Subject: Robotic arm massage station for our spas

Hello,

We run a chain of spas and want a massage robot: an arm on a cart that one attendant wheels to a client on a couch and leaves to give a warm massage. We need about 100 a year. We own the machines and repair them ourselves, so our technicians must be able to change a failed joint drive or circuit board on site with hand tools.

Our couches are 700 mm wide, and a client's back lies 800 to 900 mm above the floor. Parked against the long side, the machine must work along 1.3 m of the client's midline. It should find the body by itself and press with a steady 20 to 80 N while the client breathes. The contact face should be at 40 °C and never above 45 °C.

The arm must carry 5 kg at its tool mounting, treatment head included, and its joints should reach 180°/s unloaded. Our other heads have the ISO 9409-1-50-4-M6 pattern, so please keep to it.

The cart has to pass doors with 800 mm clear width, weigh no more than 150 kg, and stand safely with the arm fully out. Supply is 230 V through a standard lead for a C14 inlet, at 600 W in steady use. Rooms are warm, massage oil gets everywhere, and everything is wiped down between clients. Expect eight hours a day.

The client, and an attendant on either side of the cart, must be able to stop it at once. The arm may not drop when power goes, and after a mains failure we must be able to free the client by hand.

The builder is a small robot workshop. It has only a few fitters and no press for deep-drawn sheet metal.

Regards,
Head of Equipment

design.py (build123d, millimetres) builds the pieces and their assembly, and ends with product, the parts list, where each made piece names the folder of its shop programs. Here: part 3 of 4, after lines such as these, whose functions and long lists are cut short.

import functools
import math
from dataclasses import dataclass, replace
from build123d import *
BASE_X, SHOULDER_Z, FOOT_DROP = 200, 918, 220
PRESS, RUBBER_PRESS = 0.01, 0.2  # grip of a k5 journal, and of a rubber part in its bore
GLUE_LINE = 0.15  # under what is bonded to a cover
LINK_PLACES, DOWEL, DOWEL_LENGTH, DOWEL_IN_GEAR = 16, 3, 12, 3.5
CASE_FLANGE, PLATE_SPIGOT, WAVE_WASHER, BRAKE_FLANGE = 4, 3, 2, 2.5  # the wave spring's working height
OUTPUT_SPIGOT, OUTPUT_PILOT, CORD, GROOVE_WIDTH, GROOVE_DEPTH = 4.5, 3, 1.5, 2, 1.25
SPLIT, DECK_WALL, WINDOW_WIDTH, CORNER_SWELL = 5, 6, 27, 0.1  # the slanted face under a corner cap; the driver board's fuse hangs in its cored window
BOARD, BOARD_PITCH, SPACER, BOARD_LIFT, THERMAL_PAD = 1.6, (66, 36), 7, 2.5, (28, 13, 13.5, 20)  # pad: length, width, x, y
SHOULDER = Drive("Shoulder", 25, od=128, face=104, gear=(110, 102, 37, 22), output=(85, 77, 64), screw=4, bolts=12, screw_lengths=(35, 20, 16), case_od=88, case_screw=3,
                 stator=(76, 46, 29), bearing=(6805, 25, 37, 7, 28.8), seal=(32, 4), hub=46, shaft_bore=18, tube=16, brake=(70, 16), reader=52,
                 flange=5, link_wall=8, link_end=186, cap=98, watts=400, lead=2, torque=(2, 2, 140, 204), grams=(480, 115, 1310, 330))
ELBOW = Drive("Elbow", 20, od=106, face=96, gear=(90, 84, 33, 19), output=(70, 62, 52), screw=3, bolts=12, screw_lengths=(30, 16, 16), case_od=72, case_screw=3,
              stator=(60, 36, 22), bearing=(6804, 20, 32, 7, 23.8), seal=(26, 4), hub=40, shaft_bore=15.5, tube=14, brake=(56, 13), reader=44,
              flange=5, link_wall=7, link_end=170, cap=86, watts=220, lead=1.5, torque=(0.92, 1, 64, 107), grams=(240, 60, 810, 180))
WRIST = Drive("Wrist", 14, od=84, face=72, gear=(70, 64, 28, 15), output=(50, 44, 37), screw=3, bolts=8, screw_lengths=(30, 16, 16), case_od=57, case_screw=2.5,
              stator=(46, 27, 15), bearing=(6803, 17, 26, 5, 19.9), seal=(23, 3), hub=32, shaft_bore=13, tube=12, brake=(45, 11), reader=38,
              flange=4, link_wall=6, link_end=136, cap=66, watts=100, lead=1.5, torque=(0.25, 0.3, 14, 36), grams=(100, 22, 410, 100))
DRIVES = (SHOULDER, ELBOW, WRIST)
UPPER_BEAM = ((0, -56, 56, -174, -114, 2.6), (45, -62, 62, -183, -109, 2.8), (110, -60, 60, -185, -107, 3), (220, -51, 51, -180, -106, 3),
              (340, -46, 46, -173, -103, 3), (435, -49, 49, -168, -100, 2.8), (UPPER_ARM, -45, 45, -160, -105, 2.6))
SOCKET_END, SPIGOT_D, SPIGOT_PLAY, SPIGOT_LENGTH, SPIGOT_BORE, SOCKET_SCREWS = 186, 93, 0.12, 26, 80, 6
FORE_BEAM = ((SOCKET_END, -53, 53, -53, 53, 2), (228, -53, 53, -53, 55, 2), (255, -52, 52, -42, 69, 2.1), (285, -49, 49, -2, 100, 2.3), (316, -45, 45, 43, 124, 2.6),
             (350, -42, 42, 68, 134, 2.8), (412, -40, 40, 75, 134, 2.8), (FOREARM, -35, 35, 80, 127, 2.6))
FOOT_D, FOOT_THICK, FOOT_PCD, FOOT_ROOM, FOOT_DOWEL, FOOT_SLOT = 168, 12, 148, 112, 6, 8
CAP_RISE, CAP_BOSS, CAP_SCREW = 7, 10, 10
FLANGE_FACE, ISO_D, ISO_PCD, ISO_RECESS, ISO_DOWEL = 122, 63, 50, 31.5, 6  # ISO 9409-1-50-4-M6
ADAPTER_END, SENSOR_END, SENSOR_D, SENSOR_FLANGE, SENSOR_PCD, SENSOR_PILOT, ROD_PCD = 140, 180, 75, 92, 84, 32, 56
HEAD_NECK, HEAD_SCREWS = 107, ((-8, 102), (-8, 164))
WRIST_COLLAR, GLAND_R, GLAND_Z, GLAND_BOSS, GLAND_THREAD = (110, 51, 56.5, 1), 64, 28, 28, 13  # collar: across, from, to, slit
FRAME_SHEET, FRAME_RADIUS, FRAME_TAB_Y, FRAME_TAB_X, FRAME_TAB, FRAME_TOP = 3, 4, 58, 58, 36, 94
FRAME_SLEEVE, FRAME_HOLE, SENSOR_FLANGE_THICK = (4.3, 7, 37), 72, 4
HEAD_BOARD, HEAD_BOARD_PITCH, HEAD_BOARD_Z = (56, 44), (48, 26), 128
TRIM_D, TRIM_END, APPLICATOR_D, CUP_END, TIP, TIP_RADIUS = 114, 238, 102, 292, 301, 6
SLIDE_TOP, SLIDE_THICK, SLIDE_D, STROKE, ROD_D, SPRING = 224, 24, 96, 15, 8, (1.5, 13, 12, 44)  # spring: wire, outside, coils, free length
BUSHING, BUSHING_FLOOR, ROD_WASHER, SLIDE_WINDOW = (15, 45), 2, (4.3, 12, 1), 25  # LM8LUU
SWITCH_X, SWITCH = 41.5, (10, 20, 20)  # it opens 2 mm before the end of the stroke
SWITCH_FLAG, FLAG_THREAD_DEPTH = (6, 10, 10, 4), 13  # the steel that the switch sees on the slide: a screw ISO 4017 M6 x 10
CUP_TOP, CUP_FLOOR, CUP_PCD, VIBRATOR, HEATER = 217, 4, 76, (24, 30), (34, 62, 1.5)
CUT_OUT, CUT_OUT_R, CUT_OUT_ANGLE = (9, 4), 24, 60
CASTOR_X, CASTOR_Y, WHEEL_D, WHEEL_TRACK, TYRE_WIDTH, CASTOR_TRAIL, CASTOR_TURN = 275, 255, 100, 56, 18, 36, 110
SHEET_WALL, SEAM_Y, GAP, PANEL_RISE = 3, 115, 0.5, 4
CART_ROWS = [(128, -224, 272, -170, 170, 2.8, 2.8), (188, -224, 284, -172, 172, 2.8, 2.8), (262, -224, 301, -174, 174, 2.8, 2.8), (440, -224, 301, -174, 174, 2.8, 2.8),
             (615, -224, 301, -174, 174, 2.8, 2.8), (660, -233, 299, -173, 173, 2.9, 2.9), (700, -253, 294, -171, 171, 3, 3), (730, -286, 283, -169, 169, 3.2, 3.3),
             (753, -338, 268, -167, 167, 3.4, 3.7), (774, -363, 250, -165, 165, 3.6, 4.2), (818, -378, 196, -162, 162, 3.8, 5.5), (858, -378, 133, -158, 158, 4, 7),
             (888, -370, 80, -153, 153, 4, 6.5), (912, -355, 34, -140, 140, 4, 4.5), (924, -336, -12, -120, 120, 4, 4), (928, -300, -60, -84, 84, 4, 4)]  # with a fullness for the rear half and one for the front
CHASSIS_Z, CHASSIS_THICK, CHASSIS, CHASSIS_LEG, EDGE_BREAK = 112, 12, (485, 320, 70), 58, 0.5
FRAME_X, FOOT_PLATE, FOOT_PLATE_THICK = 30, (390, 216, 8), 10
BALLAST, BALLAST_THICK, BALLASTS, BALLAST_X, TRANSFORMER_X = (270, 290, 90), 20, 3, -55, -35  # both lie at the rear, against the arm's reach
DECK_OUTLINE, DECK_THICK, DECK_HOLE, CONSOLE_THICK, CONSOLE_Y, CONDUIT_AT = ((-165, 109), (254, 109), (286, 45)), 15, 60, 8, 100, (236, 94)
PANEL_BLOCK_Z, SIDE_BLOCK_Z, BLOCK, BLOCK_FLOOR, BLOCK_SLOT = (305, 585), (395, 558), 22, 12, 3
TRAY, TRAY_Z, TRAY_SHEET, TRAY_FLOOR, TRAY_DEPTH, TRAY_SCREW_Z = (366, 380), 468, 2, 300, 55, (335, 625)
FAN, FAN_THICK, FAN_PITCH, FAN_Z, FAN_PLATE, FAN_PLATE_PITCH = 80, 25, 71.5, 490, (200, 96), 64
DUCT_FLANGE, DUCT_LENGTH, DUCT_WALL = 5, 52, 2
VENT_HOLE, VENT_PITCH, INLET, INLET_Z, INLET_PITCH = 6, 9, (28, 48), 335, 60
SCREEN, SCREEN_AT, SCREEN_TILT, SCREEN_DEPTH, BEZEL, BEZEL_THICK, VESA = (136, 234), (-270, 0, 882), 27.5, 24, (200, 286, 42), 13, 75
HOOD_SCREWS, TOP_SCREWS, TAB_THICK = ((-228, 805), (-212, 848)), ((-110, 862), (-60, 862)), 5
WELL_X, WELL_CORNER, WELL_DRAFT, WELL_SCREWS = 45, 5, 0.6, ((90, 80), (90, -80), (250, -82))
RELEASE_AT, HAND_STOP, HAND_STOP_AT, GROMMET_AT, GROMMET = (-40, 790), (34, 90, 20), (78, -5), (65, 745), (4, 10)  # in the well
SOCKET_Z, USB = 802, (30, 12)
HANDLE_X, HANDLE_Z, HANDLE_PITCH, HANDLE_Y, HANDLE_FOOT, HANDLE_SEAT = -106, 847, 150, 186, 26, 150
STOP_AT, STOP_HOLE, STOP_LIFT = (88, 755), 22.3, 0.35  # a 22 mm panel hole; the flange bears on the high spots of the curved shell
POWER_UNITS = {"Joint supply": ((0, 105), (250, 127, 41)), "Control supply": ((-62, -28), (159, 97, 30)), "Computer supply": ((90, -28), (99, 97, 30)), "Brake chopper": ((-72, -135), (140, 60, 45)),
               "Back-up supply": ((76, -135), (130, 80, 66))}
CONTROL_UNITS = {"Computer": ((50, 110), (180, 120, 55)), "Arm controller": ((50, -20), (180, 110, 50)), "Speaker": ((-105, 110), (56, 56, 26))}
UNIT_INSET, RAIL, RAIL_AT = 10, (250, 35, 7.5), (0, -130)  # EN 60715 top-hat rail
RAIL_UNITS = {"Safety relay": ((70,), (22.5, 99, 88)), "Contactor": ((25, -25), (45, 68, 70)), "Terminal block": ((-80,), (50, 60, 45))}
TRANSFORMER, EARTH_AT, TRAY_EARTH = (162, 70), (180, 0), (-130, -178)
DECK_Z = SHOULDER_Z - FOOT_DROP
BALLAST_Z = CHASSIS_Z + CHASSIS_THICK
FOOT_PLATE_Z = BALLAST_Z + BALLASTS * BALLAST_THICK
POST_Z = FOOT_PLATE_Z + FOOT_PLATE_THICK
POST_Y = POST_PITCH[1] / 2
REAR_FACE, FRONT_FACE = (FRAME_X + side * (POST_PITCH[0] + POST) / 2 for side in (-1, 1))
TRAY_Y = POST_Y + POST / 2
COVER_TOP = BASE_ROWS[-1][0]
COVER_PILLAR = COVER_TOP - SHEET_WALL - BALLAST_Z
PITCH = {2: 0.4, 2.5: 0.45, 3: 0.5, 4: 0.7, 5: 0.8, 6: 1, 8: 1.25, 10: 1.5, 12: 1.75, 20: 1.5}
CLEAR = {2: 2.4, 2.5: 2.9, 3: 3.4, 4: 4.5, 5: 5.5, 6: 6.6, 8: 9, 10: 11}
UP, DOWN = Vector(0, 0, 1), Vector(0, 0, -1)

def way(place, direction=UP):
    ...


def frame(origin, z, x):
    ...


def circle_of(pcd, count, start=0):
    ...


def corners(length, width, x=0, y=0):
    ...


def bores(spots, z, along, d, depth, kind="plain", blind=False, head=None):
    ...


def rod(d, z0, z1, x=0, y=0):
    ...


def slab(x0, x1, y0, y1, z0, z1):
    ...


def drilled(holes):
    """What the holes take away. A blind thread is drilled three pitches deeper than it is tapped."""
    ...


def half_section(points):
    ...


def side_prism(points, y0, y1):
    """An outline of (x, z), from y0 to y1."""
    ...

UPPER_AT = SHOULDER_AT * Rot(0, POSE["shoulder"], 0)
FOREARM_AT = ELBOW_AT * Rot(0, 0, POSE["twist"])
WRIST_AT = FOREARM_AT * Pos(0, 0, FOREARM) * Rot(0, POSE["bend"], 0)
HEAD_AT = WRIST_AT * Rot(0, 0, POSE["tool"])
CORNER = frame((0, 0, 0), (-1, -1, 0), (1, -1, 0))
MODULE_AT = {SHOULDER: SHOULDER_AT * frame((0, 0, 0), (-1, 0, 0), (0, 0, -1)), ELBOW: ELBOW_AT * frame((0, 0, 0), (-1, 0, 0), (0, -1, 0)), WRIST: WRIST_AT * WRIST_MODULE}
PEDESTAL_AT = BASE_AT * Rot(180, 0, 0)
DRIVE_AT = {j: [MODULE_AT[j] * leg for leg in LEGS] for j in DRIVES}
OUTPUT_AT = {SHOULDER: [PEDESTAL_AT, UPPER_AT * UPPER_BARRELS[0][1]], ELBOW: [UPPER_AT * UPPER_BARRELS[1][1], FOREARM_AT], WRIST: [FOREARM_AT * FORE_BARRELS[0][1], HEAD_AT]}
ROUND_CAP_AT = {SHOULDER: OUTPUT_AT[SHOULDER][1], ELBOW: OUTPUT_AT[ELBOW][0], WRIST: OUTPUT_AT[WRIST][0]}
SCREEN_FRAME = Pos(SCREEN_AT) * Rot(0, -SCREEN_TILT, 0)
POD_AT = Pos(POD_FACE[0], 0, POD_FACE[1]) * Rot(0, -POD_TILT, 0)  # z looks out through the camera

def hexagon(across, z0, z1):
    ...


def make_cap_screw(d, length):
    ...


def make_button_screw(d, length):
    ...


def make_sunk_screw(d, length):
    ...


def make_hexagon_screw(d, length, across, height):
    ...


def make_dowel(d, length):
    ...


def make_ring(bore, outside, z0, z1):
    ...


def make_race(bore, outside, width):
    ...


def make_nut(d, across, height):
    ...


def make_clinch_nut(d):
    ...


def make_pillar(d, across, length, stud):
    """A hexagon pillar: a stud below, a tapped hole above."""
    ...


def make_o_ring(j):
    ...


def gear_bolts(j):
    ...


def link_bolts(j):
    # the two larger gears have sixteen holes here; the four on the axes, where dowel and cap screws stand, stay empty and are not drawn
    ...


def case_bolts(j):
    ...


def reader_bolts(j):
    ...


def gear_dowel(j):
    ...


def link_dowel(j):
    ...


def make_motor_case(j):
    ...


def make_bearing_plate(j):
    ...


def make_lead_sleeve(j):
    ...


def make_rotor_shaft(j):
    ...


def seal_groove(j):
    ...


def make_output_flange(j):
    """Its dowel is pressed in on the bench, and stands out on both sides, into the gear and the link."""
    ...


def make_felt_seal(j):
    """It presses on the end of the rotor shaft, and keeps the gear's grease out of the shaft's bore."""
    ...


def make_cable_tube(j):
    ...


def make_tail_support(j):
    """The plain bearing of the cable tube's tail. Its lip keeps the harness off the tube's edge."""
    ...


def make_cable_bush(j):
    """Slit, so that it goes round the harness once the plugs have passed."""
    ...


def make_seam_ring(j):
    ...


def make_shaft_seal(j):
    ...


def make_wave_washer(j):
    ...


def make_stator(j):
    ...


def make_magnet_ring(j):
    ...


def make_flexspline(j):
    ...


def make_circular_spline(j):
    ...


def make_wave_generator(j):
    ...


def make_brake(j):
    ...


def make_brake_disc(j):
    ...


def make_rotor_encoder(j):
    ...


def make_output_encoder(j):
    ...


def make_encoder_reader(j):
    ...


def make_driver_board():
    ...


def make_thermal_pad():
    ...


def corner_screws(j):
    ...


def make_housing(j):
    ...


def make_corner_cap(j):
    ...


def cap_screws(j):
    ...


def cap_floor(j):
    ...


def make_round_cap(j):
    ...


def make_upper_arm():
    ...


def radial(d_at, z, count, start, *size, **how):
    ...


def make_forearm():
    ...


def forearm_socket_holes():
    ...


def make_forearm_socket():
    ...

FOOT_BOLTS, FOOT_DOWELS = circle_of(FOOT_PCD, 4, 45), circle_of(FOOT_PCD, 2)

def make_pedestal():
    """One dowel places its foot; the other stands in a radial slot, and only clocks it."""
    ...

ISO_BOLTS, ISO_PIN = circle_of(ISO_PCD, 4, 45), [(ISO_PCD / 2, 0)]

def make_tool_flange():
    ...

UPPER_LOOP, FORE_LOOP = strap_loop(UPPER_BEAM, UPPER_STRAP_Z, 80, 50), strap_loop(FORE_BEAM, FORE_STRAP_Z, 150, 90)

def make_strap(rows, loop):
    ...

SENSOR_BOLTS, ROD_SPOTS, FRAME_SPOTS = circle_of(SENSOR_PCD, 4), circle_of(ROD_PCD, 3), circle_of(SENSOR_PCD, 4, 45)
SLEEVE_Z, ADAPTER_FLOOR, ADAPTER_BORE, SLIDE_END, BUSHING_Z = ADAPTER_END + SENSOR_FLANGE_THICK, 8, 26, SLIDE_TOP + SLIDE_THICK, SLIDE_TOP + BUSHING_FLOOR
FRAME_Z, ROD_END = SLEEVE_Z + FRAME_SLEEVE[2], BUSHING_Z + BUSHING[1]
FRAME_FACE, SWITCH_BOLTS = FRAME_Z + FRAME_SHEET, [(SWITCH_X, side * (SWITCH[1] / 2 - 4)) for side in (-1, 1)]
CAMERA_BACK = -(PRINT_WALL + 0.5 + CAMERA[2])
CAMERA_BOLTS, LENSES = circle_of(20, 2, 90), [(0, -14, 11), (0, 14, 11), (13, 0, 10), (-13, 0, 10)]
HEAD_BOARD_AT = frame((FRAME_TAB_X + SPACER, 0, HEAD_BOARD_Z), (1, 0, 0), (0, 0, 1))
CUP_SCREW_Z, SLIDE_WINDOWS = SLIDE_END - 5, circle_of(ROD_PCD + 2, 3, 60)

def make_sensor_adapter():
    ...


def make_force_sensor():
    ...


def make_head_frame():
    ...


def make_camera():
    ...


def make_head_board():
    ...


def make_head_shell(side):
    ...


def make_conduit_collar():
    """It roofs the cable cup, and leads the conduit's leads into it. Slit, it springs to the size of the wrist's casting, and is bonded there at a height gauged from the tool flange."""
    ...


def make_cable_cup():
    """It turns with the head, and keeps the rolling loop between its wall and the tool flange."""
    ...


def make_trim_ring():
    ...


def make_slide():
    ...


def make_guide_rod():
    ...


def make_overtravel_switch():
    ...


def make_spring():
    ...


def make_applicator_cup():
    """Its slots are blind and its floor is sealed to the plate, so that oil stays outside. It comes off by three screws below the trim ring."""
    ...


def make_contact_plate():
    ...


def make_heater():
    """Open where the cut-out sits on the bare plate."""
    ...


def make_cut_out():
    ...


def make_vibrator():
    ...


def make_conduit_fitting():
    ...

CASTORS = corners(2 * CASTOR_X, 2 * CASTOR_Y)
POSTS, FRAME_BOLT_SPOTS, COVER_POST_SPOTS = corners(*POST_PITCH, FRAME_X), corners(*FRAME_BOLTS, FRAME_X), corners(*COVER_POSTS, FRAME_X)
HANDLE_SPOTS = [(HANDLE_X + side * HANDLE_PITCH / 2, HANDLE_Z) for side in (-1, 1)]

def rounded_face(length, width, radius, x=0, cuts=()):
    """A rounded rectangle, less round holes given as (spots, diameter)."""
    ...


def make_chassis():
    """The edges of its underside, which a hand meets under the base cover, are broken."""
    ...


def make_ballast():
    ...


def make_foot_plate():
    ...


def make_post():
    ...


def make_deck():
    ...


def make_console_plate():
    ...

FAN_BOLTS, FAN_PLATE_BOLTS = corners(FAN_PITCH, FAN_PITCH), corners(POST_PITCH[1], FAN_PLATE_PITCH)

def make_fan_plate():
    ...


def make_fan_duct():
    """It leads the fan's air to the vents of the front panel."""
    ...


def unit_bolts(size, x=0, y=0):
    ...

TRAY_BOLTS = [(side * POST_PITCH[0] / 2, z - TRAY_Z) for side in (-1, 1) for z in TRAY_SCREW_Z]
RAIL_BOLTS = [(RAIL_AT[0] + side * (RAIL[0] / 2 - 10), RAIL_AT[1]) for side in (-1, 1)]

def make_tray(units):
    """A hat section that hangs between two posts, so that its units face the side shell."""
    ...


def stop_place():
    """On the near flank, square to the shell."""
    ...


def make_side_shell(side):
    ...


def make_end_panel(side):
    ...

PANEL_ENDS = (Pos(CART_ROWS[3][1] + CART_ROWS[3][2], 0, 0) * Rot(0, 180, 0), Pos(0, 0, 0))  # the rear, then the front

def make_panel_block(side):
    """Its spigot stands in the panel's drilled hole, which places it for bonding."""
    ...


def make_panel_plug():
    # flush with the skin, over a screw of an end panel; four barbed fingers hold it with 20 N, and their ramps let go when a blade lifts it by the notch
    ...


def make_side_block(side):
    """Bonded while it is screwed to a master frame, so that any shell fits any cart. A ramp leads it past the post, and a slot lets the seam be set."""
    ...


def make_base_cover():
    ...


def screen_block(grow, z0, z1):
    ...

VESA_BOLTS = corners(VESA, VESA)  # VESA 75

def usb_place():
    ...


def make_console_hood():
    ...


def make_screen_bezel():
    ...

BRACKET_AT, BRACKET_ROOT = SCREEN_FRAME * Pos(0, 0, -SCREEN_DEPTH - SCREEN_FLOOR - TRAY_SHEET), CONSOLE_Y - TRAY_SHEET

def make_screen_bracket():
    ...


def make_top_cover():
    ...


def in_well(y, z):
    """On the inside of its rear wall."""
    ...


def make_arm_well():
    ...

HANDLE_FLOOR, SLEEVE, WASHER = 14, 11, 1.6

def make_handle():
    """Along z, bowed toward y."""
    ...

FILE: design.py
# ---------------------------------------------------------------- bought units of the cart
def across_castor(bore, outside, y0, y1, round_off=0):
    outline = [(bore / 2, y0), (outside / 2, y0, round_off), (outside / 2, y1, round_off), (bore / 2, y1)] if round_off else [(bore / 2, y0), (outside / 2, y0), (outside / 2, y1), (bore / 2, y1)]
    return Solid.revolve(half_section(outline), 360, Axis.Z).moved(Pos(CASTOR_TRAIL, 0, WHEEL_D / 2) * Rot(-90, 0, 0))


def stem_outline(play):
    return [(6 + play, CHASSIS_Z - 4), (6 + play, 80 + play), (7.5 + play, 80 + play), (7.5 + play, 76 - play), (6 + play, 76 - play), (6 + play, 70 - play), (0, 70 - play)]


def make_castor_stem():
    with BuildPart() as stem:
        revolve(half_section([(0, BALLAST_Z), (6, BALLAST_Z, 1), *stem_outline(0)]), Axis.Z)
        add(hexagon(19, CHASSIS_Z - 4, CHASSIS_Z))
    return stem.part


def make_castor_body():
    half, top = (WHEEL_TRACK - TYRE_WIDTH) / 2 - 1, CHASSIS_Z - 4.1
    with BuildPart() as body:
        add([across_castor(0, WHEEL_D - 10, -half, half, 2), rod(2 * half - 1, 48, top), side_prism([(0, 60), (CASTOR_TRAIL, 60), (CASTOR_TRAIL + 16, 91), (12, top - 2), (0, top - 2)], 2 - half, half - 2)])
        add(side_prism([(CASTOR_TRAIL + 22, 82), (CASTOR_TRAIL + 66, 70), (CASTOR_TRAIL + 68, 76), (CASTOR_TRAIL + 26, 96)], 3 - half, half - 3))  # the brake pedal
        add([Solid.revolve(half_section([(0, CHASSIS_Z - 4), *stem_outline(0.05)]), 360, Axis.Z), across_castor(0, 8.1, -30, 30)], mode=Mode.SUBTRACT)
    return body.part


def make_castor_wheels():
    inner, outer = (WHEEL_TRACK - TYRE_WIDTH) / 2 - 0.9, (WHEEL_TRACK + TYRE_WIDTH) / 2 + 1
    with BuildPart() as wheels:
        add([across_castor(0, 8, -inner, inner), across_castor(0, WHEEL_D - 20, inner, outer, 1), across_castor(0, WHEEL_D - 20, -outer, -inner, 1)])
    return wheels.part


def make_castor_tyre():
    with BuildPart() as tyre:
        add(across_castor(WHEEL_D - 20, WHEEL_D, -TYRE_WIDTH / 2, TYRE_WIDTH / 2))
        fillet(tyre.edges().filter_by(GeomType.CIRCLE).group_by(SortBy.RADIUS)[-1], 4)
    return tyre.part


def unit_holes(size):
    return bores(unit_bolts(size), 0, UP, 4, 6, "tap", True)


def make_unit(size):
    """A cased unit that is screwed to a tray from behind; its terminals lie in a step along the lower edge."""
    length, width, height = size
    with BuildPart() as unit:
        with BuildSketch():
            RectangleRounded(length, width, 2)
        extrude(amount=height)
        add([slab(6 - length / 2, length / 2 - 6, -width / 2 - 1, 12 - width / 2, height - 12, height + 1), *drilled(unit_holes(size))], mode=Mode.SUBTRACT)
        add([slab(x - 1.5, x + 1.5, 20 - width / 2, width / 2 - 10, height - 1.5, height + 1) for x in range(14 - int(length / 2), int(length / 2) - 10, 12)], mode=Mode.SUBTRACT)
    return unit.part


def rail_section(play=0):
    half, high = RAIL[1] / 2, RAIL[2]
    side = [(13.5 + play, -play), (13.5 + play, high - 1 - play), (half + play, high - 1 - play), (half + play, high + play)]
    return side if play else [*side, (12.5, high), (12.5, 1)]


def along_rail(side, length):
    return Solid.extrude(Face(Wire.make_polygon([(-length / 2, y, z) for y, z in (*side, *((-y, z) for y, z in side[::-1]))])), (length, 0, 0))


def make_rail():
    with BuildPart() as rail:
        add(along_rail(rail_section(), RAIL[0]))
        add(drilled(bores([(x - RAIL_AT[0], 0) for x, _ in RAIL_BOLTS], 1, DOWN, CLEAR[4], 1)), mode=Mode.SUBTRACT)
    return rail.part


def make_rail_unit(size):
    length, width, height = size
    with BuildPart() as unit:
        add([slab(-length / 2, length / 2, -width / 2, width / 2, 4, height - 16), slab(-length / 2, length / 2, 12 - width / 2, width / 2 - 12, 4, height)])
        add(along_rail(rail_section(0.02), length + 2), mode=Mode.SUBTRACT)
    return unit.part


def make_transformer():
    r, high = TRANSFORMER[0] / 2, TRANSFORMER[1]
    with BuildPart() as toroid:
        revolve(half_section([(4.5, 0), (r, 0, 6), (r, high, 10), (4.5, high)]), Axis.Z)
    return toroid.part


def make_fan():
    with BuildPart() as fan:
        extrude(rounded_face(FAN, FAN, 4, 0, [([(0, 0)], FAN - 4), (FAN_BOLTS, CLEAR[4])]), FAN_THICK, dir=UP)
        add(rod(32, 0, FAN_THICK - 2))
        add([slab(10, FAN / 2 - 1, -1.5, 1.5, 0, 3).moved(Rot(0, 0, turn)) for turn in (0, 90, 180, 270)])
        add([slab(14, FAN / 2 - 4, -0.6, 0.6, -10, 10).moved(Rot(0, 0, 360 * k / 7) * Pos(0, 0, 13) * Rot(50, 0, 0)) for k in range(7)])
    return fan.part


def screen_holes():
    return bores(VESA_BOLTS, -SCREEN_DEPTH, UP, 4, 7, "tap", True)


def make_screen():
    with BuildPart() as screen:
        add(screen_block(0, -SCREEN_DEPTH, -0.4))
        add([*drilled(screen_holes()), screen_block(-3, -1.5, 0)], mode=Mode.SUBTRACT)
    return screen.part


def make_screen_glass():
    with BuildPart() as glass:
        add(screen_block(-3, -1.5, -0.4))
    return glass.part


def make_inlet():
    with BuildPart() as inlet:
        extrude(rounded_face(INLET[0] + 8, INLET_PITCH + 12, 5, 0, [(circle_of(INLET_PITCH, 2, 90), CLEAR[3])]), 3, dir=UP)
        extrude(rounded_face(INLET[0] - 1, INLET[1] - 1, 3), 45, dir=DOWN)
        add(slab(-7, 7, 9, 19, 3, 5))  # the rocker
        add(slab(-12, 12, -20, -4, -14, 4), mode=Mode.SUBTRACT)
        add([slab(x - 1, x + 1, y - 2, y + 2, -15, -2) for x, y in ((-7, -14), (7, -14), (0, -10))])
    return inlet.part


def make_usb_socket():
    with BuildPart() as socket:
        extrude(rounded_face(*USB, 3), 1.5, dir=UP)
        extrude(rounded_face(USB[0] - 4.2, USB[1] - 4.2, 2.5), 20, dir=DOWN)
        add(slab(-6.3, 6.3, -2.6, 2.6, -8, 2), mode=Mode.SUBTRACT)
    return socket.part


def make_stop_body():
    with BuildPart() as body:
        revolve(half_section([(0, -40), (10.5, -40), (10.5, -14), (11, -14), (11, 0), (23, 0), (23, 4, 1.5), (9, 4), (9, 12), (0, 12)]), Axis.Z)
    return body.part


def make_stop_knob():
    with BuildPart() as knob:
        revolve(half_section([(9, 9), (17, 9, 1), (17, 18, 2.5), (8, 20.5), (0, 21), (0, 12), (9, 12)]), Axis.Z)
    return knob.part


def make_release_button():
    with BuildPart() as button:
        revolve(half_section([(0, -36), (10.5, -36), (10.5, -14), (11, -14), (11, 0), (14.5, 0), (14.5, 9, 1), (11, 9), (11, 6), (0, 6)]), Axis.Z)
    return button.part


def make_hand_stop():
    with BuildPart() as switch:
        extrude(rounded_face(*HAND_STOP[:2], 10), HAND_STOP[2], dir=UP)
        fillet(switch.faces().sort_by(Axis.Z)[-1].edges(), 4)
        add(rod(24, HAND_STOP[2], HAND_STOP[2] + 6, 0, -HAND_STOP[1] / 4))
    return switch.part


def make_grommet():
    bore, r = GROMMET[0] / 2, (GROMMET[1] + RUBBER_PRESS) / 2
    with BuildPart() as grommet:
        revolve(half_section([(bore, -SHEET_WALL - 2), (r, -SHEET_WALL - 2, 1), (r, 0), (r + 2, 0), (r + 2, 2), (bore + 1, 8), (bore, 8)]), Axis.Z)
    return grommet.part


# ---------------------------------------------------------------- places
def driven(places, spots, z, along=DOWN):
    """Where screws stand that are driven along that way, with their heads bearing at z."""
    return [place * Plane((x, y, z), z_dir=-along).location for place in places for x, y in spots]


def seated(holes, place=Location(), sink=0):
    return [place * Plane(h.at + h.along * sink, z_dir=-h.along).location for h in holes]


def bearing_places(j):
    return [at * Pos(0, 0, z) for at in DRIVE_AT[j] for z in (j.front_wall, j.plate_top - j.bearing[3])]


def across_cart(side, y, spots):
    """Places on that side of the cart that look outward."""
    return [Plane((x, side * y, z), z_dir=(0, side, 0)).location for x, z in spots]


HERE, SIDES = [Location()], (-1, 1)
CORNER_AT = [MODULE_AT[j] * CORNER for j in DRIVES]
DRIVER_AT = [at * Pos(0, 0, SPLIT + BOARD_LIFT) for at in CORNER_AT]
SEAM_RING_AT = {**DRIVE_AT, ELBOW: [*DRIVE_AT[ELBOW], FOREARM_AT * Pos(0, 0, SOCKET_END - ELBOW.face)]}
CASTOR_AT = [Pos(x, y, 0) * Rot(0, 0, CASTOR_TURN) for x, y in CASTORS]
TRAY_AT = [frame((FRAME_X, side * (TRAY_Y - TRAY_DEPTH), TRAY_Z), (0, side, 0), (-side, 0, 0)) for side in (1, -1)]
UNIT_AT = {name: tray * Pos(*at) for tray, units in zip(TRAY_AT, (POWER_UNITS, CONTROL_UNITS)) for name, (at, _) in units.items()}
EARTH_POINTS = [Pos(*EARTH_AT, POST_Z), TRAY_AT[0] * Pos(*TRAY_EARTH)]  # the coat is masked under the first
UNIT_SIZE = {name: size for name, (_, size) in {**POWER_UNITS, **CONTROL_UNITS, **RAIL_UNITS}.items()}
RAIL_UNIT_AT = {name: [TRAY_AT[1] * Pos(RAIL_AT[0] + x, RAIL_AT[1]) for x in xs] for name, (xs, _) in RAIL_UNITS.items()}
FAN_AT = frame((FRONT_FACE, 0, FAN_Z), (1, 0, 0), (0, 1, 0))  # air comes in under the base cover and leaves by the vents
INLET_AT = frame((CART_ROWS[3][2] + 2 * GLUE_LINE, 0, INLET_Z), (1, 0, 0), (0, 1, 0))
FITTING_AT = [Pos(*CONDUIT_AT, DECK_Z + SHEET_WALL), WRIST_AT * Pos(0, -GLAND_R, GLAND_Z) * Rot(180, 0, 0)]
CUT_OUT_AT = HEAD_AT * Rot(0, 0, CUT_OUT_ANGLE) * Pos(CUT_OUT_R, 0, CUP_END)
BLOCK_TURNS = (Rot(180, 0, 0), Rot(0, 0, 0))  # the near side, then the far side


def stop_places():
    near = stop_place() * Pos(0, 0, STOP_LIFT)
    p, n = near.position, way(near)
    return [near, Plane((p.X, -p.Y, p.Z), z_dir=(n.X, -n.Y, n.Z)).location]


def block_screws(levels):
    return [Plane((face + side * BLOCK_FLOOR, y * POST_Y, z), z_dir=(side, 0, 0)).location for side, face in zip(SIDES, (REAR_FACE, FRONT_FACE)) for y in SIDES for z in levels]


if __name__ == "__main__":
    assembly = Compound(children=[
        Pos(0, 0, CHASSIS_Z) * make_chassis(),  # Chassis-1
        *[Pos(x, y, 0) * make_castor_stem() for x, y in CASTORS],  # Castor stem
        *[at * make_castor_body() for at in CASTOR_AT],  # Castor body
        *[at * make_castor_wheels() for at in CASTOR_AT],  # Castor wheels
        *[at * Pos(0, side * WHEEL_TRACK / 2, 0) * make_castor_tyre() for at in CASTOR_AT for side in SIDES],  # Castor tyre
        *[Pos(0, 0, BALLAST_Z + k * BALLAST_THICK) * make_ballast() for k in range(BALLASTS)],  # Ballast plate
        *[Pos(x, y) * make_ring(CLEAR[10], 30, BALLAST_Z, FOOT_PLATE_Z) for x, y in FRAME_BOLT_SPOTS if x > FRAME_X],  # Frame spacer
        *[Pos(x, y, BALLAST_Z) * make_pillar(5, 8, COVER_PILLAR, 8) for x, y in COVER_POST_SPOTS],  # Cover pillar
        Pos(0, 0, 0) * make_base_cover(),  # Base cover-1
        *[at * make_button_screw(5, 12) for at in driven(HERE, COVER_POST_SPOTS, COVER_TOP)],  # Cover screw
        Pos(0, 0, FOOT_PLATE_Z) * make_foot_plate(),  # Foot plate-1
        *[Pos(x, y, POST_Z) * Rot(0, 0, 180 * (y < 0)) * make_post() for x, y in POSTS],  # Post
        Pos(0, 0, DECK_Z - DECK_THICK) * make_deck(),  # Deck-1
        *[Pos(0, y, DECK_Z) * Rot(90, 0, 0) * make_console_plate() for y in (CONSOLE_THICK - CONSOLE_Y, CONSOLE_Y)],  # Console plate
        *[at * make_cap_screw(10, 80) for at in driven(HERE, FRAME_BOLT_SPOTS, POST_Z)],  # Frame bolt
        Pos(TRANSFORMER_X, 0, POST_Z) * make_transformer(),  # Transformer-1
        Pos(TRANSFORMER_X, 0, POST_Z + TRANSFORMER[1]) * make_ring(8.4, 16, 0, WASHER),  # Transformer washer-1
        Pos(TRANSFORMER_X, 0, POST_Z + TRANSFORMER[1] + WASHER) * make_cap_screw(8, 80),  # Transformer bolt-1
        *[at * make_ring(5.3, 12, 0, 1) for at in EARTH_POINTS],  # Earth lug
        *[at * Pos(0, 0, 1) * make_ring(5.3, 10, 0, 0.6) for at in EARTH_POINTS],  # Earth washer
        *[at * Pos(0, 0, 1.6) * make_cap_screw(5, 8) for at in EARTH_POINTS],  # Earth screw
        *[at * make_clinch_nut(5) for at in driven(TRAY_AT[:1], [TRAY_EARTH], -TRAY_SHEET, UP)],  # Earth nut
        TRAY_AT[0] * make_tray(POWER_UNITS),  # Power tray-1
        TRAY_AT[1] * make_tray(CONTROL_UNITS),  # Control tray-1
        *[at * make_button_screw(4, 8) for at in driven(TRAY_AT, TRAY_BOLTS, TRAY_DEPTH + TRAY_SHEET)],  # Tray screw
        UNIT_AT["Joint supply"] * make_unit(UNIT_SIZE["Joint supply"]),  # Joint supply-1
        UNIT_AT["Control supply"] * make_unit(UNIT_SIZE["Control supply"]),  # Control supply-1
        UNIT_AT["Computer supply"] * make_unit(UNIT_SIZE["Computer supply"]),  # Computer supply-1
        UNIT_AT["Brake chopper"] * make_unit(UNIT_SIZE["Brake chopper"]),  # Brake chopper-1
        UNIT_AT["Back-up supply"] * make_unit(UNIT_SIZE["Back-up supply"]),  # Back-up supply-1
        UNIT_AT["Computer"] * make_unit(UNIT_SIZE["Computer"]),  # Computer-1
        UNIT_AT["Arm controller"] * make_unit(UNIT_SIZE["Arm controller"]),  # Arm controller-1
        UNIT_AT["Speaker"] * make_unit(UNIT_SIZE["Speaker"]),  # Speaker-1
        *[at * make_button_screw(4, 6) for name in UNIT_AT for at in driven([UNIT_AT[name]], unit_bolts(UNIT_SIZE[name]), -TRAY_SHEET, UP)],  # Unit screw
        TRAY_AT[1] * Pos(*RAIL_AT) * make_rail(),  # Rail-1
        *[at * make_button_screw(4, 6) for at in driven(TRAY_AT[1:], RAIL_BOLTS, 1)],  # Rail screw
        *[at * make_clinch_nut(4) for at in driven(TRAY_AT[1:], RAIL_BOLTS, -TRAY_SHEET, UP)],  # Rail nut
        *[at * make_rail_unit(UNIT_SIZE["Safety relay"]) for at in RAIL_UNIT_AT["Safety relay"]],  # Safety relay
        *[at * make_rail_unit(UNIT_SIZE["Contactor"]) for at in RAIL_UNIT_AT["Contactor"]],  # Contactor
        *[at * make_rail_unit(UNIT_SIZE["Terminal block"]) for at in RAIL_UNIT_AT["Terminal block"]],  # Terminal block
        FAN_AT * make_fan_plate(),  # Fan plate-1
        *[at * make_button_screw(4, 8) for at in driven([FAN_AT], FAN_PLATE_BOLTS, TRAY_SHEET)],  # Fan plate screw
        FAN_AT * Pos(0, 0, TRAY_SHEET) * make_fan(),  # Fan-1
        FAN_AT * Pos(0, 0, TRAY_SHEET + FAN_THICK) * make_fan_duct(),  # Fan duct-1
        *[at * make_cap_screw(4, 35) for at in driven([FAN_AT], FAN_BOLTS, TRAY_SHEET + FAN_THICK + DUCT_FLANGE)],  # Fan screw

        *[at * make_clinch_nut(4) for at in driven([FAN_AT], FAN_BOLTS, 0, UP)],  # Fan nut
        Pos(0, 0, 0) * make_arm_well(),  # Arm well-1
        *[at * make_button_screw(4, 12) for at in driven(HERE, WELL_SCREWS, DECK_Z + SHEET_WALL)],  # Well screw
        in_well(*RELEASE_AT) * make_release_button(),  # Release button-1
        in_well(*RELEASE_AT) * Pos(0, 0, -SHEET_WALL - 5) * make_ring(22, 28, 0, 5),  # Release nut-1
        in_well(*GROMMET_AT) * make_grommet(),  # Grommet-1
        Pos(*HAND_STOP_AT, DECK_Z + SHEET_WALL) * make_hand_stop(),  # Hand stop-1
        *[at * make_conduit_fitting() for at in FITTING_AT],  # Conduit fitting
        Pos(0, 0, 0) * make_top_cover(),  # Top cover-1
        Pos(0, 0, 0) * make_console_hood(),  # Console hood-1
        *[at * make_button_screw(4, 12) for side in SIDES for at in across_cart(side, CONSOLE_Y + TAB_THICK, TOP_SCREWS)],  # Top cover screw
        SCREEN_FRAME * make_screen_bezel(),  # Screen bezel-1
        BRACKET_AT * make_screen_bracket(),  # Screen bracket-1
        *[at * make_button_screw(4, 8) for side in SIDES for at in across_cart(side, CONSOLE_Y + TRAY_SHEET, HOOD_SCREWS)],  # Bracket screw
        SCREEN_FRAME * make_screen(),  # Screen-1
        SCREEN_FRAME * make_screen_glass(),  # Screen glass-1
        *[at * make_button_screw(4, 12) for at in driven([BRACKET_AT], VESA_BOLTS, 0, UP)],  # Screen screw
        usb_place() * Pos(0, 0, GLUE_LINE) * make_usb_socket(),  # USB socket-1
        Pos(0, 0, 0) * make_side_shell(-1),  # Near shell-1
        Pos(0, 0, 0) * make_side_shell(1),  # Far shell-1
        *[Pos(0, 0, z) * turn * make_side_block(-1) for turn in BLOCK_TURNS for z in SIDE_BLOCK_Z],  # Rear shell block
        *[Pos(0, 0, z) * turn * make_side_block(1) for turn in BLOCK_TURNS for z in SIDE_BLOCK_Z],  # Front shell block
        *[at * make_cap_screw(4, 20) for at in block_screws(SIDE_BLOCK_Z)],  # Shell screw
        *[at * make_stop_body() for at in stop_places()],  # Stop button
        *[at * make_stop_knob() for at in stop_places()],  # Stop knob
        *[at * Pos(0, 0, -STOP_LIFT - SHEET_WALL - 5.3) * make_ring(22, 28, 0, 5) for at in stop_places()],  # Stop nut
        *[at * make_pillar(8, 13, HANDLE_SEAT - CONSOLE_Y, 10) for side in SIDES for at in across_cart(side, CONSOLE_Y, HANDLE_SPOTS)],  # Handle pillar
        *[frame((HANDLE_X, side * HANDLE_Y, HANDLE_Z), (side, 0, 0), (0, 0, -1)) * make_handle() for side in SIDES],  # Handle
        *[at * make_ring(8.4, SLEEVE, 0, HANDLE_FLOOR) for side in SIDES for at in across_cart(side, HANDLE_SEAT, HANDLE_SPOTS)],  # Handle sleeve
        *[at * make_ring(8.4, 16, 0, WASHER) for side in SIDES for at in across_cart(side, HANDLE_SEAT + HANDLE_FLOOR, HANDLE_SPOTS)],  # Handle washer
        *[at * make_cap_screw(8, 25) for side in SIDES for at in across_cart(side, HANDLE_SEAT + HANDLE_FLOOR + WASHER, HANDLE_SPOTS)],  # Handle screw
        Pos(0, 0, 0) * make_end_panel(-1),  # Rear panel-1
        Pos(0, 0, 0) * make_end_panel(1),  # Front panel-1
        *[Pos(0, 0, z) * turn * make_panel_block(-1) for turn in BLOCK_TURNS for z in PANEL_BLOCK_Z],  # Rear panel block
        *[Pos(0, 0, z) * turn * make_panel_block(1) for turn in BLOCK_TURNS for z in PANEL_BLOCK_Z],  # Front panel block
        *[at * make_cap_screw(4, 20) for at in block_screws(PANEL_BLOCK_Z)],  # Panel screw
        *[Pos(0, 0, z) * end * turn * make_panel_plug() for end in PANEL_ENDS for turn in BLOCK_TURNS for z in PANEL_BLOCK_Z],  # Panel plug
        INLET_AT * make_inlet(),  # Mains inlet-1
        *[at * make_button_screw(3, 10) for at in driven([INLET_AT], circle_of(INLET_PITCH, 2, 90), 3)],  # Inlet screw
        *[at * make_nut(3, 5.5, 2.4) for at in driven([INLET_AT], circle_of(INLET_PITCH, 2, 90), -SHEET_WALL - 2 * GLUE_LINE - 0.02, UP)],  # Inlet nut
        PEDESTAL_AT * make_pedestal(),  # Pedestal-1
        *[at * make_cap_screw(8, 25) for at in driven([PEDESTAL_AT], FOOT_BOLTS, FOOT_DROP - FOOT_THICK, UP)],  # Foot bolt
        *[Pos(BASE_X + x, y, DECK_Z - 8) * make_dowel(FOOT_DOWEL, 16) for x, y in FOOT_DOWELS],  # Foot dowel
        *[at * make_motor_case(SHOULDER) for at in DRIVE_AT[SHOULDER]],  # Shoulder motor case
        *[at * make_stator(SHOULDER) for at in DRIVE_AT[SHOULDER]],  # Shoulder stator
        *[at * make_magnet_ring(SHOULDER) for at in DRIVE_AT[SHOULDER]],  # Shoulder magnet ring
        *[at * make_rotor_shaft(SHOULDER) for at in DRIVE_AT[SHOULDER]],  # Shoulder rotor shaft
        *[at * make_race(SHOULDER.journal, SHOULDER.bearing[4], SHOULDER.bearing[3]) for at in bearing_places(SHOULDER)],  # Shoulder bearing inner ring
        *[at * make_race(SHOULDER.bearing[4] + 0.1, SHOULDER.bearing[2], SHOULDER.bearing[3]) for at in bearing_places(SHOULDER)],  # Shoulder bearing outer ring
        *[at * make_shaft_seal(SHOULDER) for at in DRIVE_AT[SHOULDER]],  # Shoulder shaft seal
        *[at * make_wave_washer(SHOULDER) for at in DRIVE_AT[SHOULDER]],  # Shoulder wave washer
        *[at * make_bearing_plate(SHOULDER) for at in DRIVE_AT[SHOULDER]],  # Shoulder bearing plate
        *[at * Pos(SHOULDER.lead_r, 0) * make_lead_sleeve(SHOULDER) for at in DRIVE_AT[SHOULDER]],  # Shoulder lead sleeve
        *[at * make_brake(SHOULDER) for at in DRIVE_AT[SHOULDER]],  # Shoulder brake
        *[at * make_brake_disc(SHOULDER) for at in DRIVE_AT[SHOULDER]],  # Shoulder brake disc
        *[at * make_cap_screw(SHOULDER.case_screw, SHOULDER.screw_lengths[2]) for at in driven(DRIVE_AT[SHOULDER], case_bolts(SHOULDER), SHOULDER.plate_back - BRAKE_FLANGE, UP)],  # Shoulder brake screw
        *[at * make_rotor_encoder(SHOULDER) for at in DRIVE_AT[SHOULDER]],  # Shoulder rotor encoder ring
        *[at * make_output_encoder(SHOULDER) for at in OUTPUT_AT[SHOULDER]],  # Shoulder output encoder ring
        *[at * make_encoder_reader(SHOULDER) for at in DRIVE_AT[SHOULDER]],  # Shoulder encoder reader
        *[at * make_flexspline(SHOULDER) for at in DRIVE_AT[SHOULDER]],  # Shoulder flexspline
        *[at * make_circular_spline(SHOULDER) for at in OUTPUT_AT[SHOULDER]],  # Shoulder circular spline
        *[at * make_wave_generator(SHOULDER) for at in DRIVE_AT[SHOULDER]],  # Shoulder wave generator
        *[at * make_output_flange(SHOULDER) for at in OUTPUT_AT[SHOULDER]],  # Shoulder output flange
        *[at * Pos(0, 0, seal_groove(SHOULDER)[1] + GROOVE_WIDTH / 2) * make_o_ring(SHOULDER) for at in OUTPUT_AT[SHOULDER]],  # Shoulder O-ring
        *[at * make_felt_seal(SHOULDER) for at in OUTPUT_AT[SHOULDER]],  # Shoulder felt seal
        *[at * make_cable_tube(SHOULDER) for at in OUTPUT_AT[SHOULDER]],  # Shoulder cable tube
        *[at * make_tail_support(SHOULDER) for at in DRIVE_AT[SHOULDER]],  # Shoulder tail support
        *[at * make_cable_bush(SHOULDER) for at in OUTPUT_AT[SHOULDER]],  # Shoulder cable bush
        *[at * make_cap_screw(SHOULDER.screw, SHOULDER.screw_lengths[0]) for at in driven(DRIVE_AT[SHOULDER], gear_bolts(SHOULDER), SHOULDER.gear_foot + SHOULDER.gear[3])],  # Shoulder gear screw
        *[at * make_cap_screw(SHOULDER.screw, SHOULDER.screw_lengths[1]) for at in driven(OUTPUT_AT[SHOULDER], link_bolts(SHOULDER), SHOULDER.link_back)],  # Shoulder link screw
        *[at * make_seam_ring(SHOULDER) for at in SEAM_RING_AT[SHOULDER]],  # Shoulder seam ring
        MODULE_AT[SHOULDER] * make_housing(SHOULDER),  # Shoulder housing-1
        MODULE_AT[SHOULDER] * make_corner_cap(SHOULDER),  # Shoulder corner cap-1
        ROUND_CAP_AT[SHOULDER] * make_round_cap(SHOULDER),  # Shoulder round cap-1
        *[at * make_motor_case(ELBOW) for at in DRIVE_AT[ELBOW]],  # Elbow motor case
        *[at * make_stator(ELBOW) for at in DRIVE_AT[ELBOW]],  # Elbow stator
        *[at * make_magnet_ring(ELBOW) for at in DRIVE_AT[ELBOW]],  # Elbow magnet ring
        *[at * make_rotor_shaft(ELBOW) for at in DRIVE_AT[ELBOW]],  # Elbow rotor shaft
        *[at * make_race(ELBOW.journal, ELBOW.bearing[4], ELBOW.bearing[3]) for at in bearing_places(ELBOW)],  # Elbow bearing inner ring
        *[at * make_race(ELBOW.bearing[4] + 0.1, ELBOW.bearing[2], ELBOW.bearing[3]) for at in bearing_places(ELBOW)],  # Elbow bearing outer ring
        *[at * make_shaft_seal(ELBOW) for at in DRIVE_AT[ELBOW]],  # Elbow shaft seal
        *[at * make_wave_washer(ELBOW) for at in DRIVE_AT[ELBOW]],  # Elbow wave washer
        *[at * make_bearing_plate(ELBOW) for at in DRIVE_AT[ELBOW]],  # Elbow bearing plate
        *[at * Pos(ELBOW.lead_r, 0) * make_lead_sleeve(ELBOW) for at in DRIVE_AT[ELBOW]],  # Elbow lead sleeve
        *[at * make_brake(ELBOW) for at in DRIVE_AT[ELBOW]],  # Elbow brake
        *[at * make_brake_disc(ELBOW) for at in DRIVE_AT[ELBOW]],  # Elbow brake disc
        *[at * make_cap_screw(ELBOW.case_screw, ELBOW.screw_lengths[2]) for at in driven(DRIVE_AT[ELBOW], case_bolts(ELBOW), ELBOW.plate_back - BRAKE_FLANGE, UP)],  # Elbow brake screw
        *[at * make_rotor_encoder(ELBOW) for at in DRIVE_AT[ELBOW]],  # Elbow rotor encoder ring
        *[at * make_output_encoder(ELBOW) for at in OUTPUT_AT[ELBOW]],  # Elbow output encoder ring
        *[at * make_encoder_reader(ELBOW) for at in DRIVE_AT[ELBOW]],  # Elbow encoder reader
        *[at * make_flexspline(ELBOW) for at in DRIVE_AT[ELBOW]],  # Elbow flexspline
        *[at * make_circular_spline(ELBOW) for at in OUTPUT_AT[ELBOW]],  # Elbow circular spline
        *[at * make_wave_generator(ELBOW) for at in DRIVE_AT[ELBOW]],  # Elbow wave generator
        *[at * make_output_flange(ELBOW) for at in OUTPUT_AT[ELBOW]],  # Elbow output flange
        *[at * Pos(0, 0, seal_groove(ELBOW)[1] + GROOVE_WIDTH / 2) * make_o_ring(ELBOW) for at in OUTPUT_AT[ELBOW]],  # Elbow O-ring
        *[at * make_felt_seal(ELBOW) for at in OUTPUT_AT[ELBOW]],  # Elbow felt seal
        *[at * make_cable_tube(ELBOW) for at in OUTPUT_AT[ELBOW]],  # Elbow cable tube
        *[at * make_tail_support(ELBOW) for at in DRIVE_AT[ELBOW]],  # Elbow tail support
        *[at * make_cable_bush(ELBOW) for at in OUTPUT_AT[ELBOW]],  # Elbow cable bush
        *[at * make_cap_screw(ELBOW.screw, ELBOW.screw_lengths[0]) for at in driven(DRIVE_AT[ELBOW], gear_bolts(ELBOW), ELBOW.gear_foot + ELBOW.gear[3])],  # Elbow gear screw
        *[at * make_cap_screw(ELBOW.screw, ELBOW.screw_lengths[1]) for at in driven(OUTPUT_AT[ELBOW], link_bolts(ELBOW), ELBOW.link_back)],  # Elbow link screw
        *[at * make_seam_ring(ELBOW) for at in SEAM_RING_AT[ELBOW]],  # Elbow seam ring
        MODULE_AT[ELBOW] * make_housing(ELBOW),  # Elbow housing-1
        MODULE_AT[ELBOW] * make_corner_cap(ELBOW),  # Elbow corner cap-1
        ROUND_CAP_AT[ELBOW] * make_round_cap(ELBOW),  # Elbow round cap-1
        *[at * make_motor_case(WRIST) for at in DRIVE_AT[WRIST]],  # Wrist motor case
        *[at * make_stator(WRIST) for at in DRIVE_AT[WRIST]],  # Wrist stator
        *[at * make_magnet_ring(WRIST) for at in DRIVE_AT[WRIST]],  # Wrist magnet ring
        *[at * make_rotor_shaft(WRIST) for at in DRIVE_AT[WRIST]],  # Wrist rotor shaft
        *[at * make_race(WRIST.journal, WRIST.bearing[4], WRIST.bearing[3]) for at in bearing_places(WRIST)],  # Wrist bearing inner ring
        *[at * make_race(WRIST.bearing[4] + 0.1, WRIST.bearing[2], WRIST.bearing[3]) for at in bearing_places(WRIST)],  # Wrist bearing outer ring
        *[at * make_shaft_seal(WRIST) for at in DRIVE_AT[WRIST]],  # Wrist shaft seal
        *[at * make_wave_washer(WRIST) for at in DRIVE_AT[WRIST]],  # Wrist wave washer
        *[at * make_bearing_plate(WRIST) for at in DRIVE_AT[WRIST]],  # Wrist bearing plate
        *[at * Pos(WRIST.lead_r, 0) * make_lead_sleeve(WRIST) for at in DRIVE_AT[WRIST]],  # Wrist lead sleeve
        *[at * make_brake(WRIST) for at in DRIVE_AT[WRIST]],  # Wrist brake
        *[at * make_brake_disc(WRIST) for at in DRIVE_AT[WRIST]],  # Wrist brake disc
        *[at * make_cap_screw(WRIST.case_screw, WRIST.screw_lengths[2]) for at in driven(DRIVE_AT[WRIST], case_bolts(WRIST), WRIST.plate_back - BRAKE_FLANGE, UP)],  # Wrist brake screw
        *[at * make_rotor_encoder(WRIST) for at in DRIVE_AT[WRIST]],  # Wrist rotor encoder ring
        *[at * make_output_encoder(WRIST) for at in OUTPUT_AT[WRIST]],  # Wrist output encoder ring
        *[at * make_encoder_reader(WRIST) for at in DRIVE_AT[WRIST]],  # Wrist encoder reader
        *[at * make_flexspline(WRIST) for at in DRIVE_AT[WRIST]],  # Wrist flexspline
        *[at * make_circular_spline(WRIST) for at in OUTPUT_AT[WRIST]],  # Wrist circular spline
        *[at * make_wave_generator(WRIST) for at in DRIVE_AT[WRIST]],  # Wrist wave generator
        *[at * make_output_flange(WRIST) for at in OUTPUT_AT[WRIST]],  # Wrist output flange
        *[at * Pos(0, 0, seal_groove(WRIST)[1] + GROOVE_WIDTH / 2) * make_o_ring(WRIST) for at in OUTPUT_AT[WRIST]],  # Wrist O-ring
        *[at * make_felt_seal(WRIST) for at in OUTPUT_AT[WRIST]],  # Wrist felt seal
        *[at * make_cable_tube(WRIST) for at in OUTPUT_AT[WRIST]],  # Wrist cable tube
        *[at * make_tail_support(WRIST) for at in DRIVE_AT[WRIST]],  # Wrist tail support
        *[at * make_cable_bush(WRIST) for at in OUTPUT_AT[WRIST]],  # Wrist cable bush
        *[at * make_cap_screw(WRIST.screw, WRIST.screw_lengths[0]) for at in driven(DRIVE_AT[WRIST], gear_bolts(WRIST), WRIST.gear_foot + WRIST.gear[3])],  # Wrist gear screw
        *[at * make_cap_screw(WRIST.screw, WRIST.screw_lengths[1]) for at in driven(OUTPUT_AT[WRIST], link_bolts(WRIST), WRIST.link_back)],  # Wrist link screw
        *[at * make_seam_ring(WRIST) for at in SEAM_RING_AT[WRIST]],  # Wrist seam ring
        MODULE_AT[WRIST] * make_housing(WRIST),  # Wrist housing-1
        MODULE_AT[WRIST] * make_corner_cap(WRIST),  # Wrist corner cap-1
        ROUND_CAP_AT[WRIST] * make_round_cap(WRIST),  # Wrist round cap-1
        *[at * make_cap_screw(2, 20) for j in DRIVES for at in driven(DRIVE_AT[j], reader_bolts(j), j.support_back, UP)],  # Reader screw
        *[at * make_dowel(DOWEL, DOWEL_LENGTH) for j in DRIVES for at in driven(DRIVE_AT[j], gear_dowel(j), j.face - 5)],  # Gear dowel
        *[at * make_dowel(DOWEL, DOWEL_LENGTH) for j in DRIVES for at in driven(OUTPUT_AT[j], link_dowel(j), j.gear_top - DOWEL_IN_GEAR)],  # Link dowel
        *[at * make_driver_board() for at in DRIVER_AT],  # Driver board
        *[at * make_ring(2.7, 5, 0, BOARD_LIFT) for at in driven(DRIVER_AT, corners(*BOARD_PITCH), -BOARD_LIFT)],  # Driver spacer
        *[at * Pos(0, 0, SPLIT) * Rot(0, 0, turn) * make_thermal_pad() for at in CORNER_AT for turn in (0, 180)],  # Thermal pad
        *[at * make_cap_screw(2.5, 10) for at in driven(DRIVER_AT, corners(*BOARD_PITCH), BOARD)],  # Driver screw
        *[at * make_cap_screw(3, 10) for j, corner in zip(DRIVES, CORNER_AT) for at in driven([corner], corner_screws(j), SPLIT + 4.5)],  # Corner cap screw
        *[at * make_cap_screw(4, CAP_SCREW) for j in DRIVES for at in driven([ROUND_CAP_AT[j]], cap_screws(j), j.link_back + cap_floor(j))],  # Round cap screw
        UPPER_AT * make_upper_arm(),  # Upper arm-1
        UPPER_AT * make_strap(UPPER_BEAM, UPPER_LOOP),  # Upper arm strap-1
        FOREARM_AT * make_forearm_socket(),  # Forearm socket-1
        FOREARM_AT * make_forearm(),  # Forearm-1
        *[at * make_sunk_screw(4, 12) for at in seated(forearm_socket_holes()[-SOCKET_SCREWS:], FOREARM_AT, 0.3)],  # Socket screw
        FOREARM_AT * make_strap(FORE_BEAM, FORE_LOOP),  # Forearm strap-1
        WRIST_AT * make_conduit_collar(),  # Conduit collar-1
        HEAD_AT * make_tool_flange(),  # Tool flange-1
        HEAD_AT * make_cable_cup(),  # Cable cup-1
        HEAD_AT * Pos(*ISO_PIN[0], FLANGE_FACE - 6) * make_dowel(ISO_DOWEL, 12),  # Flange dowel-1
        HEAD_AT * make_sensor_adapter(),  # Sensor adapter-1
        *[at * make_cap_screw(6, 16) for at in driven([HEAD_AT], ISO_BOLTS, FLANGE_FACE + ADAPTER_FLOOR)],  # Adapter screw
        HEAD_AT * make_force_sensor(),  # Force sensor-1
        *[at * make_cap_screw(4, 12) for at in driven([HEAD_AT], SENSOR_BOLTS, SLEEVE_Z)],  # Sensor screw
        *[HEAD_AT * Pos(x, y, SLEEVE_Z) * make_ring(*FRAME_SLEEVE[:2], 0, FRAME_SLEEVE[2]) for x, y in FRAME_SPOTS],  # Head frame sleeve
        HEAD_AT * make_head_frame(),  # Head frame-1
        *[at * make_cap_screw(4, 50) for at in driven([HEAD_AT], FRAME_SPOTS, FRAME_FACE)],  # Head frame screw
        HEAD_AT * make_overtravel_switch(),  # Overtravel switch-1
        *[at * make_cap_screw(3, 8) for at in driven([HEAD_AT], SWITCH_BOLTS, FRAME_Z, UP)],  # Switch screw
        HEAD_AT * POD_AT * make_camera(),  # Camera-1
        *[at * make_button_screw(3, 8) for at in driven([HEAD_AT * POD_AT], CAMERA_BOLTS, CAMERA_BACK - FRAME_SHEET, UP)],  # Camera screw
        HEAD_AT * HEAD_BOARD_AT * make_head_board(),  # Head board-1
        *[at * make_ring(2.7, 4.5, 0, SPACER) for at in driven([HEAD_AT * HEAD_BOARD_AT], corners(*HEAD_BOARD_PITCH), -SPACER)],  # Head board spacer
        *[at * make_cap_screw(2.5, 12) for at in driven([HEAD_AT * HEAD_BOARD_AT], corners(*HEAD_BOARD_PITCH), BOARD)],  # Head board screw
        *[HEAD_AT * Pos(x, y) * make_guide_rod() for x, y in ROD_SPOTS],  # Guide rod
        *[HEAD_AT * Pos(x, y, SENSOR_END) * make_spring() for x, y in ROD_SPOTS],  # Slide spring
        HEAD_AT * make_slide(),  # Slide-1
        *[at * make_hexagon_screw(*SWITCH_FLAG) for at in driven([HEAD_AT], [(SWITCH_X, 0)], SLIDE_TOP, UP)],  # Switch flag
        *[HEAD_AT * Pos(x, y, BUSHING_Z) * make_race(ROD_D, *BUSHING) for x, y in ROD_SPOTS],  # Ball bushing
        *[at * make_ring(*ROD_WASHER[:2], 0, ROD_WASHER[2]) for at in driven([HEAD_AT], ROD_SPOTS, ROD_END)],  # Rod washer
        *[at * make_button_screw(4, 8) for at in driven([HEAD_AT], ROD_SPOTS, ROD_END + ROD_WASHER[2])],  # Rod screw
        HEAD_AT * make_applicator_cup(),  # Applicator cup-1
        *[at * make_sunk_screw(3, 10) for at in seated(radial(APPLICATOR_D, CUP_SCREW_Z, 3, 30, 3, 8), HEAD_AT, 0.23)],  # Cup screw
        HEAD_AT * make_contact_plate(),  # Contact plate-1
        *[at * make_cap_screw(3, 8) for at in driven([HEAD_AT], circle_of(CUP_PCD, 3), CUP_END - CUP_FLOOR, UP)],  # Contact plate screw
        HEAD_AT * make_heater(),  # Heater-1
        CUT_OUT_AT * make_cut_out(),  # Thermal cut-out-1
        HEAD_AT * make_vibrator(),  # Vibration motor-1
        HEAD_AT * make_trim_ring(),  # Trim ring-1
        HEAD_AT * make_head_shell(-1),  # Right head shell-1
        HEAD_AT * make_head_shell(1),  # Left head shell-1
        *[HEAD_AT * at * make_cap_screw(3, 8) for side in SIDES for at in across_cart(side, FRAME_TAB_Y + 4, HEAD_SCREWS)],  # Head shell screw
    ])

    # ------------------------------------------------------------ the product
    def some(name, *numbers):
        return [f"{name}-{k}" for k in numbers]

    def run(name, count, group=0):
        """The copies of one group, where each group has so many."""
        return some(name, *range(count * group + 1, count * (group + 1) + 1))

    def threads(holes):
        return [{"male": False, "d": h.d, "pitch": PITCH[h.d], "from": h.at, "to": h.at + h.along * h.depth} for h in holes if h.kind == "tap"]

    def thread(male, d, pitch, z0, z1):
        return {"male": male, "d": d, "pitch": pitch, "from": [0, 0, z0], "to": [0, 0, z1]}

    def made(name, material, finish):
        return {name: {"folder": name.lower().replace(" ", "_"), "material": material, "finish": finish}}

    def bought(name, what, finish=None, grams=None, **more):
        return {name: {"bought": what, **({"finish": finish} if finish else {}), **({"grams": grams} if grams else {}), **more}}

    def put(copies, direction=UP, travel=40, place=Location()):
        return {"put": [copies] if isinstance(copies, str) else copies, "from": way(place, direction), "travel": travel}

    def led_in(copies, *moves):
        return {"put": [copies] if isinstance(copies, str) else copies, "path": list(moves)}

    def group(name, *steps):
        return {"group": name, "steps": list(steps)}

    WHITE, PURPLE, BLACK, FRAME_PAINT = "white paint", "#6a4fb0 paint", "black plastic", "light grey paint"
    ALU, CAST, STEEL, GALVANISED = "aluminium 6061-T6", "aluminium A356", "mild steel S235", "galvanised steel DX51D"
    CASTOR, STOP, TOUCH = "twin-wheel castor 100 mm, M12 stem, with brake, 100 kg", "emergency stop button 22 mm, two NC contacts", "touchscreen monitor 10.4 inch, 12 V 8 W, VESA 75"
    UNITS = {"Joint supply": ("power supply 230 V to 48 V 750 W", 1650), "Control supply": ("power supply 230 V to 24 V 150 W", 600), "Computer supply": ("power supply 230 V to 12 V 75 W", 350),
             "Brake chopper": ("shunt regulator 52 V with 100 W resistor", 600), "Back-up supply": ("back-up supply 48 V 1 A, fused, with sealed lead battery and 24 V charger", 1500),
             "Computer": ("fanless computer 12 V 35 W", 1900), "Arm controller": ("CAN FD motion controller 24 V 15 W, with a 13 A electronic fuse for the 48 V bus and a 2 A one for the brakes", 1200), "Speaker": ("boxed speaker 4 ohm 3 W", 90)}
    SCREWS = {"Cover screw": "ISO7380 M5x12", "Frame bolt": "ISO4762 M10x80", "Transformer bolt": "ISO4762 M8x80", "Transformer washer": "ISO7089 M8", "Earth screw": "ISO4762 M5x8", "Tray screw": "ISO7380 M4x8", "Unit screw": "ISO7380 M4x6",
              "Rail screw": "ISO7380 M4x6", "Rail nut": "CLINCH M4", "Fan nut": "CLINCH M4", "Earth nut": "CLINCH M5", "Fan plate screw": "ISO7380 M4x8", "Fan screw": "ISO4762 M4x35", "Well screw": "ISO7380 M4x12", "Top cover screw": "ISO7380 M4x12", "Bracket screw": "ISO7380 M4x8", "Screen screw": "ISO7380 M4x12",
              "Shell screw": "ISO4762 M4x20", "Handle screw": "ISO4762 M8x25", "Handle washer": "ISO7089 M8", "Panel screw": "ISO4762 M4x20", "Inlet screw": "ISO7380 M3x10", "Inlet nut": "ISO4032 M3", "Foot bolt": "ISO4762 M8x25",
              "Foot dowel": "ISO2338 6x16", "Reader screw": "ISO4762 M2x20", "Gear dowel": "ISO2338 3x12", "Link dowel": "ISO2338 3x12", "Driver screw": "ISO4762 M2.5x10", "Corner cap screw": "ISO4762 M3x10",
              "Round cap screw": "ISO4762 M4x10", "Socket screw": "ISO10642 M4x12", "Flange dowel": "ISO2338 6x12", "Adapter screw": "ISO4762 M6x16", "Sensor screw": "ISO4762 M4x12",
              "Head frame screw": "ISO4762 M4x50", "Switch screw": "ISO4762 M3x8", "Switch flag": "ISO4017 M6x10", "Rod screw": "ISO7380 M4x8", "Camera screw": "ISO7380 M3x8", "Head board screw": "ISO4762 M2.5x12", "Cup screw": "ISO10642 M3x10", "Contact plate screw": "ISO4762 M3x8", "Head shell screw": "ISO4762 M3x8"}

    pieces = {name: {"bought": what} for name, what in SCREWS.items()}
